**Hand-over note: independent four-jaw chuck for toolroom lathes**

I visited a dealer who equips repair shops and toolrooms. They turn one-off castings, square bar and worn shafts, and they need a hand-worked chuck whose four jaws each move alone, so that work can be centred on a dial gauge or set off centre on purpose. They would take 1,200 a year, each with its key.

What it must do:
- Grip round work from 20 to 250 mm across, and bores from 100 to 240 mm from inside.
- Let a 65 mm bar pass through.
- Grip with at least 14 kN at any jaw, at any of these sizes, from two hands at about 400 N each. The setting must hold with no separate lock.
- Let a turner centre work within 0.03 mm.
- Run at 1,000 rpm.

What it must fit:
- Spindle nose D1-6 to ISO 702-2: taper 106.375 mm at its large end, 7°7'30" a side, nose 14 mm long, flange 181 mm across. Six cams take 22.2 mm studs on a 133.4 mm circle, thread M16 x 1.5.
- The lathe guard: nothing beyond 380 mm diameter while clamping, and nothing more than 145 mm in front of the spindle flange.
- The shops' 14 mm T-slot clamps and balance weights (ISO 299), on the face.
- A hoist with an M12 lifting eye, DIN 580. The chuck should hang nearly level, so that one person can offer it to the spindle.
- Mass: 45 kg at most, key included.

It lives among chips and coolant and gets grease by hand, when someone remembers. Repair shops want to strip it with ordinary tools.

Price: works cost no more than 480 euros with the key. The dealer will not pay for a high-speed chuck.

We have the usual machine-tool maker's shop: milling, turning, grinding, gear cutting, broaching, sheet work, welding and heat treatment. Outside we can call on iron, steel and light-alloy foundries, forges, bar and plate stockists, plastics moulders, platers and fastener dealers.

**Design reasoning**

**What the brief turns into**

1. **Hand force sets the loads.** Two hands at 400 N, each 150 mm from the key's axis, give 120 N m. I size the steel parts for 147 N m, because people pull harder than they should.

2. **The screw carries more than the jaw grips.** With a Tr 32 x 6 thread and friction of 0.15, the thread takes 14.5 mm x tan 12.6° = 3.2 N m per kN. The thrust shoulder takes 11.7 mm x 0.15 = 1.8. So 120 N m gives about 24 kN of thrust, and 147 N m about 29 kN. Part of that is lost where the jaw tips against its guides (decision 6).

**How large the chuck has to be**

3. **Body 300 mm across, bore 75 mm.** Each screw is 100 mm long, from radius 45 to 145. I want two thirds of the jaw's 78 mm nut in mesh when clamping, which lets the jaw's tip move from radius 7 to 67. The tips then hold 14 to 134 mm, the first step 88 to 207 and the second 156 to 275. A 250 mm body with the same jaw would stop at 226 mm, short of the 250 asked for.

4. **One-piece jaws that go in either way round.** With the low end outward, the same steps hold bores from about 85 to 269 mm. A base jaw with a bolted top jaw is the alternative. Its joint adds some 20 mm of height, making 148 mm in front of the flange against 145 allowed, and it adds screws and fitting to the price.

**Keeping the jaw down and the screw in place**

5. **Ribs in the body, grooves in the jaw.** Each way is 32 mm wide. A rib 5 mm deep and 12 mm high stands on each wall, from 7 to 19 mm below the face. The jaw has 0.08 mm play at its sides and on the ribs.

6. **The ribs take the tipping.** At 16 kN on the top step, the grip acts about 66 mm above the middle of the nut's thread. With the jaw fully in, about 67 mm of it bears on the ribs, so the reactions act about 45 mm apart: 16 x 66 / 45 = 23.5 kN each, or about 26 with the moment of their own friction. That friction costs 0.15 x 52 = 8 kN, so the screw must push with 24 kN. That takes about 119 N m, all that two hands give; the 14 kN asked for takes about 104. At 147 N m the reactions grow to about 32 kN.

7. **A fork across a neck in the screw.** The screw lies in a plain 32 mm bore, 40 mm below the face. The bore opens into the way by only 28 mm, so the screw cannot lift out. A neck 16 mm in diameter and 14 mm wide, at radius 106, sits in a forked tongue, 13.7 mm thick, on a plug pushed in from the back. The alternative, a collar behind a plate on the rim, hangs the outward thrust on screws tapped in the body. The fork bears on solid metal both ways.

8. **Pitch 6 mm, left-hand.** Clockwise closes the jaw. The lead angle is atan(6 / (π x 29)) = 3.8°, well under the friction angle, so the setting holds. A move of 0.03 mm is 1.8° of turn, or 4.7 mm where the hands hold the key's bar, which they can feel.

**Material where the money goes**

9. **Body in ductile iron GJS-600-3, sand-cast.** Grey iron GJL-300 is cheaper, but a hard pull on the key could crack it beside the fork holes (see the weak spots below). A steel body would allow more speed than the brief asks for, and it costs more to buy and to cut. Six cast pockets between the ways save about 4.5 kg. A solid back would bring the total to 44 kg, too near the limit for a casting. The pockets have 2° draft and 6 mm fillets. The ways run open at both ends so that slot cutters pass through.

10. **Jaws, screws and forks in 20MnCr5, case-hardened.** They slide under load with poor grease. At 4,800 jaws a year, forging dies save milling the steps from solid. Screws and forks are turned from bar.

11. **Key in 42CrMo4 with a 12 mm square.** Shear is 147,000 / (0.208 x 12³) = 409 MPa. A 10 mm square would see 707, close to yield even when hardened. The bar is 16 mm C45. For a hand 90 mm wide to pull at 150 mm from the axis, it is 2 x (150 + 45) = 390 mm long. With a 320 mm bar the hand would pull at 115 mm at most, giving 92 N m and about 12 kN of grip.

**Hanging it on the spindle**

12. **Mount to ISO 702-2.** The taper socket is 17 mm deep, so the 14 mm nose cannot bottom. The standard settles the studs; I make them in 42CrMo4. A cap screw's head lies in a flute in each stud's side and stops it unscrewing. The forks sit 0.5 mm below the back, clear of the flange.

13. **Lifting thread in the rim, 40 mm behind the face.** I put the centre of mass at about 39 mm, so the chuck hangs almost level. A 26 mm web between two pockets takes the thread, and a twin web opposite keeps the balance.

**Making**
- Body: cast, stress-relieved, turned, bored and milled; taper, seat and face ground.
- Jaw: forged, milled, threaded in a lathe fixture, case-hardened, ground.
- Screw: turned and threaded as one helix, socket broached, hardened, ground, blackened.
- Fork: turned, milled, tapped, its tongue case-hardened, ground.
- Studs: turned, milled, toughened, blackened.
- Key: shank turned, milled and cross-drilled, nose hardened; bar faced and knurled; both blackened.
- Bought: eight M6 x 12 and six M8 x 12 cap screws.

**Assembly**
1. Wash the parts; grease ways, threads and necks.
2. Slide each screw in, socket outward, until its neck is over the fork hole.
3. Push in each fork from the back and fit its two M6 screws.
4. Enter each jaw from the rim and wind it in. It is on its ribs before the nut meets the screw. The other order works too: slide the jaw into its way, wind the screw in beneath it, then fit the fork.
5. Set the six studs to height by whole turns, then fit their M8 screws.
6. Press the key's bar into its shank. Check the chuck's run-out on a test spindle; oil, and pack with the key.

**Check against the brief**
- Round work 20 to 250 mm: met, 14 to 275.
- Bores 100 to 240 mm: met, about 85 to 269.
- 65 mm bar: met, 75 mm bore.
- 14 kN at a jaw: worked out at 16 kN on the top step when greased, but missed when dry, at about 11 kN (see the weak spots); to be tested, since it depends on grease.
- Holds its setting: met by the lead angle, 3.8° against a friction angle of 5.9° even at friction of 0.1; to be confirmed under vibration.
- Centring within 0.03 mm: to be tested.
- 1,000 rpm: to be tested. Each 1.1 kg jaw, wound out, pulls outward with about 1.5 kN, a tenth of the grip.
- D1-6 nose: the nominal sizes agree (taper 106.375 mm, six 22.2 mm studs on 133.4 mm); the taper's tolerance, which lets taper and face seat together, has still to be set and gauged.
- 380 mm diameter: met, 338 with jaws at their clamping limit. Wound further they stand out more, and must not be used there.
- 145 mm in front of the flange: met, 128.
- T-slots: met, four of size 14.
- M12 eye, hanging nearly level: met by calculation.
- 45 kg: met, 39.4 with the key.
- Stripping with ordinary tools: met; hexagon keys free the forks and an M8 bolt draws them.
- Chips and coolant: not shown; ways and screws lie open, so jamming and rust have to be tested.
- 480 euros: not costed; the price has to be worked out with the ductile iron, which costs more than grey. The iron body, one-piece jaws and plain screw bores serve it.

**Weak spots**
- The iron beside the fork holes is highly stressed. I estimate 108 MPa at 24 kN with the back held by the spindle, and about 207 with it free. At 29 kN these become 130 and 250. Grey iron GJL-300, with a strength near 210, could crack there in a hard pull off the spindle, and a body cracked on the bench can burst at speed. GJS-600-3 yields near 340 MPa in such thick walls, 1.36 times the worst of these. Tighten fully only on the spindle, and never with a pipe on the key. This needs a load test.
- Nothing is sealed, so grip falls as the grease goes, and work can fly out. At a dry friction of 0.2, the sums of decisions 2 and 6 give about 11 kN for 120 N m, short of the 14. This stays open: 14 kN dry takes about 149 N m, so either the key's bar grows to some 460 mm and all parts are worked out again for that, or the dealer agrees to 14 kN greased, which he has yet to be asked. The grip has still to be tested dry; the instructions must give that figure and say how to brush grease onto each way, screw and neck with the jaw out.

design.py (build123d, millimetres) builds the pieces and their assembly, and ends with product, the parts list, where each made piece names the folder of its shop programs. Its other words: bodies: what moves as one, the first standing still; joins: how the copies of a body hold; joints: a tree, each at 0 in the pose drawn; loops: pins that close a linkage; order: each copy with the way it comes from, and how far; show: about six seconds of the product at work; stands: false if it is held, hung or bolted down; mounted: what a wall, door or bench holds; comes_out: pulls right out; beside: lies by the product; part_of: the larger machine; yearly: how many are made in a year; spec: the ratings, loads, sizes and flows of such a product; lead: screwed in along its way.

FILE: design.py
"""Four-jaw independent lathe chuck, 300 mm, with a D1-6 camlock mount and its key."""
from math import radians, sqrt, tan

from build123d import *


# Body: the face lies at z = 0, the T-slots along x and y, the jaw ways on the diagonals
body_d, body_t, bore_d = 300, 88, 75
rim_chamfer, bore_chamfer = 2.5, 2
ring_radii, ring_w, ring_depth = (59, 81.5, 104, 126.5), 2, 1
badge_r, badge_angle, badge_d, badge_depth, dimple_d, dimple_angle = 125.5, -70, 28, 1.5, 6, 120
way_angles, way_w, waist_w, foot_room = (45, 135, 225, 315), 32, 22, 33
rib_top, rib_bottom, way_floor, way_edge = -7, -19, -32.5, 1
lead_w, lead_depth, lead_angle, lead_levels = 3.5, 2.5, 30, (rib_top + 0.5, rib_bottom - 0.5)  # lead-ins on the ribs' ends
tee_r = 105
tee_w, tee_head_w, tee_head_h, tee_depth = 14, 24, 10, 23  # T-slot 14, ISO 299
pocket_radii, pocket_rib, pocket_depth, pocket_corner, pocket_fillet, draft = (97, 135), 70, 48, 10, 6, 2

# Thread in the rim, over the centre of mass, for a lifting eye DIN 580 M12
eye_d, eye_pitch, eye_z, eye_seat_d, eye_seat_depth, eye_tap_depth, eye_drill_depth = 12, 1.75, -40, 31, 1, 25, 30
eye_web = 26  # a cast web takes the thread, and its twin opposite keeps the balance

# Camlock mount D1-6, ISO 702-2
taper_d, taper_angle, taper_depth, taper_chamfer = 106.375, 7.125, 17, 0.8
studs, stud_circle, stud_start = 6, 133.4, 30
stud_d, stud_l, stud_sunk, stud_chamfer = 22.2, 49, 7, 2
stud_thread, stud_pitch, stud_thread_l, relief_d, relief_w = 16, 1.5, 20, 13.8, 3
notch_r, notch_depth, notch_z, flute_r, flute_depth = 12, 7, -30, 8, 2.1
datum_w, datum_depth = 1, 0.3
stud_seat_d, seat_depth, stud_tap_depth, stud_drill_depth = 22.5, 9, 29.5, 32
lock_d, lock_pitch, lock_l, lock_head_d, lock_key = 8, 1.25, 12, 13, 6
lock_offset, lock_seat_d, lock_tap_depth, lock_drill_depth = 16, 14, 23, 26

# Operating screw, Tr 32 x 6 left-hand
thread_d, pitch, thread_depth, root_w, flank = 32, 6, 3.5, 2.1, 15
nut_d, nut_root_d = thread_d - pitch, thread_d + 1
screw_l, screw_r, screw_z, screw_play, screw_chamfer = 100, 45, -40, 0.1, 3
centre_d = 5
neck_d, neck_w, neck_fillet, neck_chamfer = 16, 14, 0.8, 1.5
square, socket_play, socket_depth, pilot_d, pilot_depth = 12, 0.15, 18, 12.5, 22
mouth_d, mouth_angle = 18, 90

# Thrust fork: a headed plug, pushed in from the back (H7/g6), whose tongue straddles the screw's neck
fork_r, fork_d, fork_head_d, fork_play, fork_sunk, fork_chamfer = 106, 30, 40, 0.02, 0.5, 1
fork_head_depth, fork_hole_depth, undercut_d = 10, body_t + screw_z, 29.4
pull_d, pull_pitch, pull_tap_depth, pull_drill_depth = 8, 1.25, 10, 14
tongue_play, seat_d, prong_h, tongue_root, root_fillet = 0.3, neck_d + 2 * neck_fillet, 5.5, 16.5, 2
fork_seat_z, fork_head_h = fork_hole_depth - fork_sunk, fork_head_depth - fork_sunk

# Two cap screws on the joint line key each fork and hold its head on its seat
keep_d, keep_pitch, keep_l, keep_head_d, keep_key, keep_span = 6, 1, 12, 10, 5, 42
keep_seat_d, keep_seat_depth, keep_clear_d, keep_tap_depth, keep_drill_depth = 11, 7, 6.6, 21, 24

# Jaw: x = 0 at the tip of the low end, z as on the body
jaw_l, jaw_base, tip_w, jaw_edge, jaw_play = 102, -32, 13, 1.5, 0.08
jaw_w = way_w - jaw_play
treads = (10, 25, 40)
arc_centre, riser_radii, pad_radii, pad_h = -40, (77, 111), (57, 92), 0.5
riser_corners = [arc_centre + sqrt(r ** 2 - jaw_w ** 2 / 4) for r in riser_radii]
run_out, run_out_r = 2.2, 1.8  # the treads' chamfers end short of the risers
tooth_angle, riser_grooves = 60, ((0.2, 4), (6, 2), (10, 2))  # height over the tread, width
tip_first, tip_pitch, tip_groove = -15, 8, 1.6
groove_floor = waist_w / 2 - 0.3
nut_end, nut_end_d = 2 * pitch, 34  # no teeth under the tips: the jaw is on its ribs before it meets the screw
jaw_r = 60  # radius of the low tip, as set

# Key, with a square drive of 12
key_d, key_l, key_square_l, key_nose_d, key_nose_l, key_chamfer, key_fillet = 25, 220, 22, 16, 40, 1, 3
bar_d, bar_l, bar_z, bar_tight = 16, 390, 200, 0.08

UP = (Align.CENTER, Align.CENTER, Align.MIN)
DOWN = (Align.CENTER, Align.CENTER, Align.MAX)


def taper_r(depth):
    return taper_d / 2 - depth * tan(radians(taper_angle))


def stud_places():
    """Each stud's place, with x outward; its lock screw lies along y."""
    return [Rot(0, 0, stud_start + 360 / studs * k) * Pos(stud_circle / 2, 0) for k in range(studs)]


def keep_places():
    """The forks' lock screws, one on each side of each way."""
    return [Rot(0, 0, angle) * Pos(fork_r, side * keep_span / 2) for angle in way_angles for side in (-1, 1)]


def thread_groove(root_r, open_r, turns):
    """A length of the trapezoidal groove about z, whose middle crosses +x at z = 0."""
    half = root_w / 2 + abs(open_r - root_r) * tan(radians(flank))
    with BuildPart() as groove:
        with BuildLine():
            Helix(pitch, pitch * turns, root_r, lefthand=True)
        with BuildSketch(Plane.XZ):
            Polygon((root_r, -root_w / 2), (open_r, -half), (open_r, half), (root_r, root_w / 2), align=None)
        sweep(is_frenet=True)
    return groove.part.moved(Pos(0, 0, -pitch * turns / 2) * Rot(0, 0, 180 * turns))


def rear_pockets():
    """The cast pockets between the jaw ways."""
    with BuildPart() as pockets:
        with BuildSketch(Plane.XY.offset(-body_t)) as plan:
            Circle(pocket_radii[1])
            Circle(pocket_radii[0], mode=Mode.SUBTRACT)
            for angle in way_angles[:2]:
                Rectangle(body_d, pocket_rib, angle, mode=Mode.SUBTRACT)
            Rectangle(body_d, eye_web, mode=Mode.SUBTRACT)
            fillet(plan.vertices(), pocket_corner)
        extrude(amount=pocket_depth, dir=(0, 0, 1), taper=draft)
        fillet(pockets.edges().group_by(Axis.Z)[-1], pocket_fillet)
    return pockets.part


def make_body():
    pockets = rear_pockets()
    rim, bore, back = body_d / 2, bore_d / 2, -body_t
    with BuildPart() as body:
        with BuildSketch(Plane.XZ) as section:
            Polygon((bore, 0), (bore, back + taper_depth), (taper_r(taper_depth), back + taper_depth),
                    (taper_r(taper_chamfer), back + taper_chamfer), (taper_r(0) + taper_chamfer, back),
                    (rim, back), (rim, 0), align=None)
            chamfer(section.vertices().group_by(Axis.X)[-1], rim_chamfer)
            chamfer(section.vertices().group_by(Axis.X)[0].sort_by(Axis.Y)[-1], bore_chamfer)
            with Locations(*[(r, 0) for r in ring_radii]):
                Rectangle(ring_w, 2 * ring_depth, mode=Mode.SUBTRACT)
        revolve(axis=Axis.Z)
        add(pockets, mode=Mode.SUBTRACT)
        # Jaw ways with their ribs, over the screw bores
        for angle in way_angles[:2]:
            with BuildSketch(Plane.YZ.rotated((0, 0, angle))):
                for width, top, bottom in ((way_w, 0, rib_top), (waist_w, rib_top, rib_bottom), (foot_room, rib_bottom, way_floor)):
                    with Locations((0, (top + bottom) / 2)):
                        Rectangle(width, top - bottom)
                with Locations((0, screw_z)):
                    Circle(thread_d / 2)
                with GridLocations(way_w, 0, 2, 1):
                    RegularPolygon(way_edge, 4)
            extrude(amount=rim, both=True, mode=Mode.SUBTRACT)
        for angle in way_angles:
            with BuildSketch(Plane.YZ.rotated((0, 0, angle)).offset(-rim)):
                with Locations(*[(0, z) for z in lead_levels]):
                    SlotOverall(way_w, lead_w)
            extrude(amount=lead_depth, taper=lead_angle, mode=Mode.SUBTRACT)
        # T-slots
        for width, height in ((tee_w, tee_depth), (tee_head_w, tee_head_h)):
            with BuildSketch(Plane.XY.offset(-tee_depth)):
                with PolarLocations(rim, 4):
                    SlotCenterToCenter(2 * (rim - tee_r), width)
            extrude(amount=height, mode=Mode.SUBTRACT)
        # Badge seat with its dimple
        with PolarLocations(badge_r, 1, badge_angle):
            Hole(badge_d / 2, badge_depth)
            with Locations((0, 0, -badge_depth)):
                Cone(0, dimple_d / 2, dimple_d / 2 / tan(radians(dimple_angle / 2)), align=DOWN, mode=Mode.SUBTRACT)
        # Thread for the lifting eye, with a seat for its collar
        with Locations(Location((-rim, 0, eye_z), (0, -90, 0))):
            CounterBoreHole(eye_d / 2, eye_seat_d / 2, eye_seat_depth, eye_tap_depth)
            Hole(round(eye_d - eye_pitch, 1) / 2, eye_drill_depth)
        # From the back: holes for the forks, the studs and their lock screws
        from_back = Location((0, 0, back), (180, 0, 0))
        with PolarLocations(fork_r, 4, way_angles[0]), Locations(from_back):
            CounterBoreHole(fork_d / 2, fork_head_d / 2, fork_head_depth, fork_hole_depth)
        with Locations(*keep_places()), Locations(from_back):
            CounterBoreHole(keep_clear_d / 2, keep_seat_d / 2, keep_seat_depth, fork_head_depth)
            Hole(keep_d / 2, keep_tap_depth)
            Hole((keep_d - keep_pitch) / 2, keep_drill_depth)
        with Locations(*stud_places()):
            with Locations(from_back):
                CounterBoreHole(stud_thread / 2, stud_seat_d / 2, seat_depth, stud_tap_depth)
                Hole((stud_thread - stud_pitch) / 2, stud_drill_depth)
            with Locations(Pos(0, lock_offset) * from_back):
                CounterBoreHole(lock_d / 2, lock_seat_d / 2, seat_depth, lock_tap_depth)
                Hole(round(lock_d - lock_pitch, 1) / 2, lock_drill_depth)
    return body.part


def jaw_outline(stock=0):
    """The jaw's plan, anticlockwise from the low end, with grinding stock on sides and tips."""
    side, bevel = jaw_w / 2 + stock, (jaw_w - tip_w) / 2
    half = [(-stock, stock - tip_w / 2), (bevel + stock, -side), (jaw_l - bevel - stock, -side), (jaw_l + stock, stock - tip_w / 2)]
    return half + [(x, -y) for x, y in reversed(half)]


def tip_grooves(top):
    return range(tip_first, top - tip_pitch // 2, tip_pitch)


def make_jaw():
    groove = thread_groove(nut_root_d / 2, nut_d / 2 - 0.5, 0.5)
    with BuildPart() as jaw:
        # Three levels, the upper two each behind a concave riser
        for top, riser in zip(treads, (None, *riser_radii)):
            with BuildSketch(Plane.XY.offset(jaw_base)):
                Polygon(*jaw_outline(), align=None)
                if riser:
                    with Locations((arc_centre, 0)):
                        Circle(riser, mode=Mode.SUBTRACT)
            extrude(amount=top - jaw_base)
            chamfer(jaw.edges().group_by(Axis.Z)[-1], jaw_edge)
        with Locations(*[(x - run_out, 0, tread) for x, tread in zip(riser_corners, treads)]):
            Box(2 * run_out, jaw_w, jaw_edge, align=(Align.MIN, Align.CENTER, Align.MAX))
            with GridLocations(0, jaw_w + 2 * (run_out_r - jaw_edge), 1, 2):
                Cone(0, run_out_r, run_out_r, align=DOWN, mode=Mode.SUBTRACT)
        # Treads relieved in front of their pads; risers undercut and serrated
        for tread, pad, riser in zip(treads, pad_radii, riser_radii):
            with Locations((arc_centre, 0, tread - pad_h)):
                Cylinder(pad, pad_h, align=UP, mode=Mode.SUBTRACT)
            for height, width in riser_grooves:
                with Locations((arc_centre, 0, tread + height)):
                    Cone(riser + width / tan(radians(tooth_angle)), riser, width, align=UP, mode=Mode.SUBTRACT)
        # Cross grooves in both tips
        with BuildSketch(Plane.XZ):
            with Locations(*[(x, z) for x, top in ((0, treads[0]), (jaw_l, treads[-1])) for z in tip_grooves(top)]):
                RegularPolygon(tip_groove, 4)
        extrude(amount=jaw_w, both=True, mode=Mode.SUBTRACT)
        # Guide grooves and the half nut
        with BuildSketch(Plane.YZ):
            with Locations((0, (rib_top + rib_bottom) / 2)):
                Rectangle(2 * jaw_w, rib_top - rib_bottom + jaw_play)
                Rectangle(2 * groove_floor, jaw_w, mode=Mode.SUBTRACT)
            with Locations((0, screw_z)):
                Circle(nut_d / 2)
        extrude(amount=jaw_l, mode=Mode.SUBTRACT)
        with Locations(*[Location((x, 0, screw_z), (180, 90, 0)) for x in range(nut_end, jaw_l - nut_end + 1, pitch)]):
            add(groove, mode=Mode.SUBTRACT)
        with Locations((0, 0, screw_z), (jaw_l, 0, screw_z)):
            Cylinder(nut_end_d / 2, 2 * nut_end, rotation=(0, 90, 0), mode=Mode.SUBTRACT)
    return jaw.part


def make_screw():
    """Along z from its inner end."""
    groove = thread_groove(thread_d / 2 - thread_depth, thread_d / 2 + 0.5, 1)
    with BuildPart() as screw:
        Cylinder((thread_d - screw_play) / 2, screw_l, align=UP)
        chamfer(screw.edges().filter_by(GeomType.CIRCLE), screw_chamfer)
        with BuildSketch(Plane.XY.offset(fork_r - screw_r)):
            Circle(thread_d)
            Circle(neck_d / 2, mode=Mode.SUBTRACT)
        extrude(amount=neck_w / 2, both=True, mode=Mode.SUBTRACT)
        chamfer(screw.edges(Select.LAST).filter_by(GeomType.CIRCLE).group_by(SortBy.RADIUS)[-1], neck_chamfer)
        fillet(screw.edges().filter_by(GeomType.CIRCLE).group_by(SortBy.RADIUS)[0], neck_fillet)
        with Locations(*[(0, 0, z) for z in range(0, screw_l + pitch, pitch)]):
            add(groove, mode=Mode.SUBTRACT)
        Cone(centre_d / 2, 0, centre_d / 2 / tan(radians(30)), align=UP, mode=Mode.SUBTRACT)
        with Locations((0, 0, screw_l)):
            CounterSinkHole(pilot_d / 2, mouth_d / 2, pilot_depth, mouth_angle)
            Box(square + socket_play, square + socket_play, socket_depth, align=DOWN, mode=Mode.SUBTRACT)
    return screw.part


def make_fork():
    """Along z from its back end; the screw runs along x."""
    top, root = fork_seat_z + prong_h, fork_seat_z - tongue_root
    with BuildPart() as fork:
        Cylinder((fork_head_d - fork_play) / 2, fork_head_h, align=UP)
        chamfer(fork.edges().filter_by(GeomType.CIRCLE), fork_chamfer)
        Cylinder(undercut_d / 2, root, align=UP)
        with Locations((0, 0, top)):
            Cylinder((fork_d - fork_play) / 2, top - fork_head_h - relief_w, align=DOWN)
        chamfer(fork.edges().sort_by(Axis.Z)[-1], fork_chamfer)
        # Tongue, with the seat for the neck
        with BuildSketch(Plane.XZ):
            with GridLocations(neck_w - tongue_play + fork_d, 0, 2, 1), Locations((0, root + top / 2)):
                RectangleRounded(fork_d, top, root_fillet)
        extrude(amount=fork_d, both=True, mode=Mode.SUBTRACT)
        with BuildSketch(Plane.YZ):
            SlotCenterPoint((0, top), (0, fork_seat_z), seat_d)
        extrude(amount=fork_d, both=True, mode=Mode.SUBTRACT)
        # From the back: ledges for the lock screws, and a thread to pull it by
        with Locations(Rot(180, 0, 0)):
            with GridLocations(0, keep_span, 1, 2):
                CounterBoreHole(keep_clear_d / 2, keep_seat_d / 2, keep_seat_depth - fork_sunk, fork_head_h)
            CounterBoreHole(round(pull_d - pull_pitch, 1) / 2, pull_d / 2, pull_tap_depth, pull_drill_depth)
    return fork.part


def make_stud():
    """Along z from its shoulder; the cam's notch faces -y, the lock screw's flute +y."""
    with BuildPart() as stud:
        Cylinder(stud_d / 2, stud_l, align=DOWN)
        chamfer(stud.edges().sort_by(Axis.Z)[0], stud_chamfer)
        Cylinder(relief_d / 2, relief_w, align=UP)
        with Locations((0, 0, relief_w)):
            Cylinder(stud_thread / 2, stud_thread_l - relief_w, align=UP)
        chamfer(stud.edges().sort_by(Axis.Z)[-1], stud_pitch)
        # Datum ring, which is set level with the body's back
        with BuildSketch(Plane.XZ), Locations((stud_d / 2, -stud_sunk)):
            Rectangle(2 * datum_depth, datum_w)
        revolve(axis=Axis.Z, mode=Mode.SUBTRACT)
        with Locations((0, notch_depth - notch_r - stud_d / 2, notch_z)):
            Cylinder(notch_r, stud_d, rotation=(0, 90, 0), mode=Mode.SUBTRACT)
        with Locations((0, stud_d / 2 - flute_depth + flute_r)):
            Cylinder(flute_r, stud_l, align=DOWN, mode=Mode.SUBTRACT)
    return stud.part


def cap_screw(d, length, head_d, key):
    """Socket cap screw, ISO 4762."""
    with BuildPart() as screw:
        Cylinder(d / 2, length, align=DOWN)
        Cylinder(head_d / 2, d, align=UP)
        with BuildSketch(Plane.XY.offset(d)):
            RegularPolygon(key / 2, 6, major_radius=False)
        extrude(amount=-d / 2, mode=Mode.SUBTRACT)
    return screw.part


def make_lock_screw():
    return cap_screw(lock_d, lock_l, lock_head_d, lock_key)


def make_fork_lock_screw():
    return cap_screw(keep_d, keep_l, keep_head_d, keep_key)


def make_key_shank():
    """Along z from the tip of its square."""
    cone = (key_d - key_nose_d) / 2
    with BuildPart() as shank:
        with BuildSketch(Plane.XZ) as section:
            Polygon((0, 0), (key_nose_d / 2, 0), (key_nose_d / 2, key_nose_l), (key_d / 2, key_nose_l + cone),
                    (key_d / 2, key_l), (0, key_l), align=None)
            chamfer(section.vertices().filter_by(lambda v: v.X > 0 and v.Y in (0, key_l)), key_chamfer)
        revolve(axis=Axis.Z)
        # Four flats, each with a lead-in and a round run-out
        for plane in (Plane.XZ, Plane.YZ):
            with BuildSketch(plane) as flats:
                Polygon((square / 2 - key_chamfer, 0), (key_d, 0), (key_d, key_square_l), (square / 2, key_square_l), (square / 2, key_chamfer), align=None)
                fillet(flats.vertices().group_by(Axis.Y)[-1].sort_by(Axis.X)[0], key_fillet)
                mirror(about=Plane.YZ)
            extrude(amount=key_d, both=True, mode=Mode.SUBTRACT)
        with Locations(Location((0, 0, bar_z), (0, 90, 0))):
            Hole(bar_d / 2)
    return shank.part


def make_key_bar():
    """Bright bar h9: its arms slip through the shank, and its knurled middle is tight."""
    with BuildPart() as bar:
        Cylinder(bar_d / 2, bar_l)
        chamfer(bar.edges().filter_by(GeomType.CIRCLE), key_chamfer)
        Cylinder((bar_d + bar_tight) / 2, key_d)
    return bar.part


chuck = Location((0, 0, body_d / 2), (90, 0, 0))
ways = [chuck * Rot(0, 0, angle) for angle in way_angles]
screw_turn = 360 * (jaw_r + nut_end + pitch / 2 - screw_r) / pitch
key_place = Pos(-70, 165, key_d / 2) * Rot(0, 0, 25) * Rot(-90, 0, 0)

if __name__ == "__main__":
    jaw, screw, fork, stud = make_jaw(), make_screw(), make_fork(), make_stud()
    lock_screw, fork_lock_screw = make_lock_screw(), make_fork_lock_screw()
    assembly = Compound(children=[
        chuck * make_body(),  # Body-1
        *[way * Pos(jaw_r, 0, 0) * jaw for way in ways],  # Jaw
        *[way * Location((screw_r, 0, screw_z), (180, 90, screw_turn)) * screw for way in ways],  # Operating screw
        *[way * Pos(fork_r, 0, fork_sunk - body_t) * fork for way in ways],  # Thrust fork
        *[chuck * place * Location((0, 0, keep_seat_depth - body_t), (180, 0, 0)) * fork_lock_screw for place in keep_places()],  # Fork lock screw
        *[chuck * place * Pos(0, 0, stud_sunk - body_t) * stud for place in stud_places()],  # Camlock stud
        *[chuck * place * Location((0, lock_offset, seat_depth - body_t), (180, 0, 0)) * lock_screw for place in stud_places()],  # Stud lock screw
        key_place * make_key_shank(),  # Key shank-1
        key_place * Location((0, 0, bar_z), (0, 90, 0)) * make_key_bar(),  # Key bar-1
    ])


def turns(travel):
    """Degrees of a screw for so much travel of its jaw."""
    return 360 * travel / pitch


numbers = range(1, 5)
axes = [(n, tuple((way * Pos(screw_r, 0, screw_z)).position), tuple(way.x_axis.direction)) for n, way in zip(numbers, ways)]
behind = (0, 1, 0)
# Whole travel, until the nut leaves its screw: across the bore, or at the rim
nut_l = jaw_l - 2 * nut_end
stroke = (screw_r - nut_l - nut_end - jaw_r, screw_r + screw_l - nut_end - jaw_r)
# Clamping stroke: two thirds of the nut in mesh, the neck not counted
grip_stroke = screw_l - neck_w - nut_l / 3
key_torque, jaw_force = 147, 16000  # N m, N
product = {
    "name": "Four-jaw independent lathe chuck, 300 mm, D1-6",
    "yearly": 1200,
    "part_of": "lathe",
    "stands": False,
    "mounted": ["Body-1"],  # the spindle nose holds it by taper and face, its cams pulling on the six studs
    "beside": ["Key shank-1", "Key bar-1"],
    "pieces": {
        # Body and jaws have no coat: bright iron and steel outside, their hollows dark from casting, hardening and grease
        "Body": {"folder": "body", "material": "cast iron GJS-600-3", "finish": "steel", "inside": "blackened steel",
                 "threads": [{"male": False, "d": stud_thread, "pitch": stud_pitch, "from": tuple((place * Pos(0, 0, seat_depth - body_t)).position),
                              "to": tuple((place * Pos(0, 0, stud_tap_depth - body_t)).position)} for place in stud_places()]},
        "Jaw": {"folder": "jaw", "material": "case-hardening steel 20MnCr5", "finish": "steel", "inside": "blackened steel"},
        "Operating screw": {"folder": "screw", "material": "case-hardening steel 20MnCr5", "finish": "blackened steel"},
        "Thrust fork": {"folder": "fork", "material": "case-hardening steel 20MnCr5", "finish": "steel"},
        "Fork lock screw": {"bought": f"ISO4762 M{keep_d}x{keep_l}", "finish": "blackened steel"},
        "Camlock stud": {"folder": "stud", "material": "alloy steel 42CrMo4", "finish": "blackened steel",
                         "threads": [{"male": True, "d": stud_thread, "pitch": stud_pitch, "from": [0, 0, relief_w], "to": [0, 0, stud_thread_l]}]},
        "Stud lock screw": {"bought": f"ISO4762 M{lock_d}x{lock_l}", "finish": "blackened steel"},
        "Key shank": {"folder": "key_shank", "material": "alloy steel 42CrMo4", "finish": "blackened steel"},
        "Key bar": {"folder": "key_bar", "material": "steel C45", "finish": "blackened steel"},
    },
    "bodies": {"frame": ["Body-1"], **{f"screw {n}": [f"Operating screw-{n}"] for n in numbers}, **{f"jaw {n}": [f"Jaw-{n}"] for n in numbers}},
    "joins": [["Key bar-1", "Key shank-1", "press"]],
    # Each jaw slides in its way, held by its self-locking screw, which bore and fork keep in place
    # The screw's joint is counted from the jaw: it is the jaw that comes out, and can go back end for end
    "joints": [
        *[{"name": f"jaw {n}", "type": "slide", "on": "frame", "moves": f"jaw {n}", "at": at, "axis": way,
           "range": stroke, "comes_out": True} for n, at, way in axes],
        *[{"name": f"screw {n}", "type": "screw", "on": f"jaw {n}", "moves": f"screw {n}", "at": at, "axis": way, "pitch": -pitch,
           "range": [turns(s) for s in stroke], "comes_out": True} for n, at, way in axes],
    ],
    "loops": [{"between": [f"screw {n}", "frame"], "at": at, "axis": way} for n, at, way in axes],
    "order": [
        {"put": ["Body-1"]},
        *[step for n, at, way in axes for step in (
            {"put": [f"Jaw-{n}"], "from": way, "travel": jaw_l},
            {"put": [f"Operating screw-{n}"], "from": way, "travel": screw_l + 4 * pitch, "lead": -pitch, "at": at})],
        {"put": [f"Thrust fork-{n}" for n in numbers], "from": behind, "travel": 65},
        {"put": [f"Fork lock screw-{n + 1}" for n in range(len(keep_places()))], "from": behind, "travel": 30},
        {"put": [f"Camlock stud-{n + 1}" for n in range(studs)], "from": behind, "travel": 35},  # screwed in
        {"put": [f"Stud lock screw-{n + 1}" for n in range(studs)], "from": behind, "travel": 70},
        {"group": "key", "steps": [{"put": ["Key shank-1"]}, {"put": ["Key bar-1"], "from": tuple(key_place.x_axis.direction), "travel": bar_l / 2 + key_d}]},
        {"put": ["@key"], "from": behind, "travel": 30},
    ],
    "show": [
        {"move": {f"screw {n}": turns(22) for n in numbers}, "seconds": 1},
        {"move": {"screw 1": turns(-10), "screw 3": turns(-76)}, "seconds": 1.5},
        {"move": {"screw 2": turns(-15), "screw 4": turns(-28)}, "seconds": 1.5},
        {"move": {f"screw {n}": turns(-52) for n in numbers}, "seconds": 1},
        {"move": {f"screw {n}": 0 for n in numbers}, "seconds": 1.5},
    ],
    "spec": {
        "mates": [["Body-1", "D1-6 chuck"], ["Body-1", "T-slot 14", [0, 0, body_d / 2 + ring_radii[-1]], [0, -1, 0]]],
        "grams": 39400,  # with the key
        "work": [{"drive": "screw 1", "by": "arm", "out": "jaw 1", "travel": grip_stroke, "newtons": jaw_force, "rated": 1000 * key_torque}],
        "loads": [*[{"on": f"Jaw-{n}", "newtons": jaw_force, "way": outward, "at": tuple((way * Pos(jaw_r + arc_centre + riser_radii[-1], 0, treads[-1] - jaw_edge)).position)}
                    for (n, _, outward), way in zip(axes, ways)],
                  {"joint": "screw 1", "newton_metres": key_torque}],
    },
}
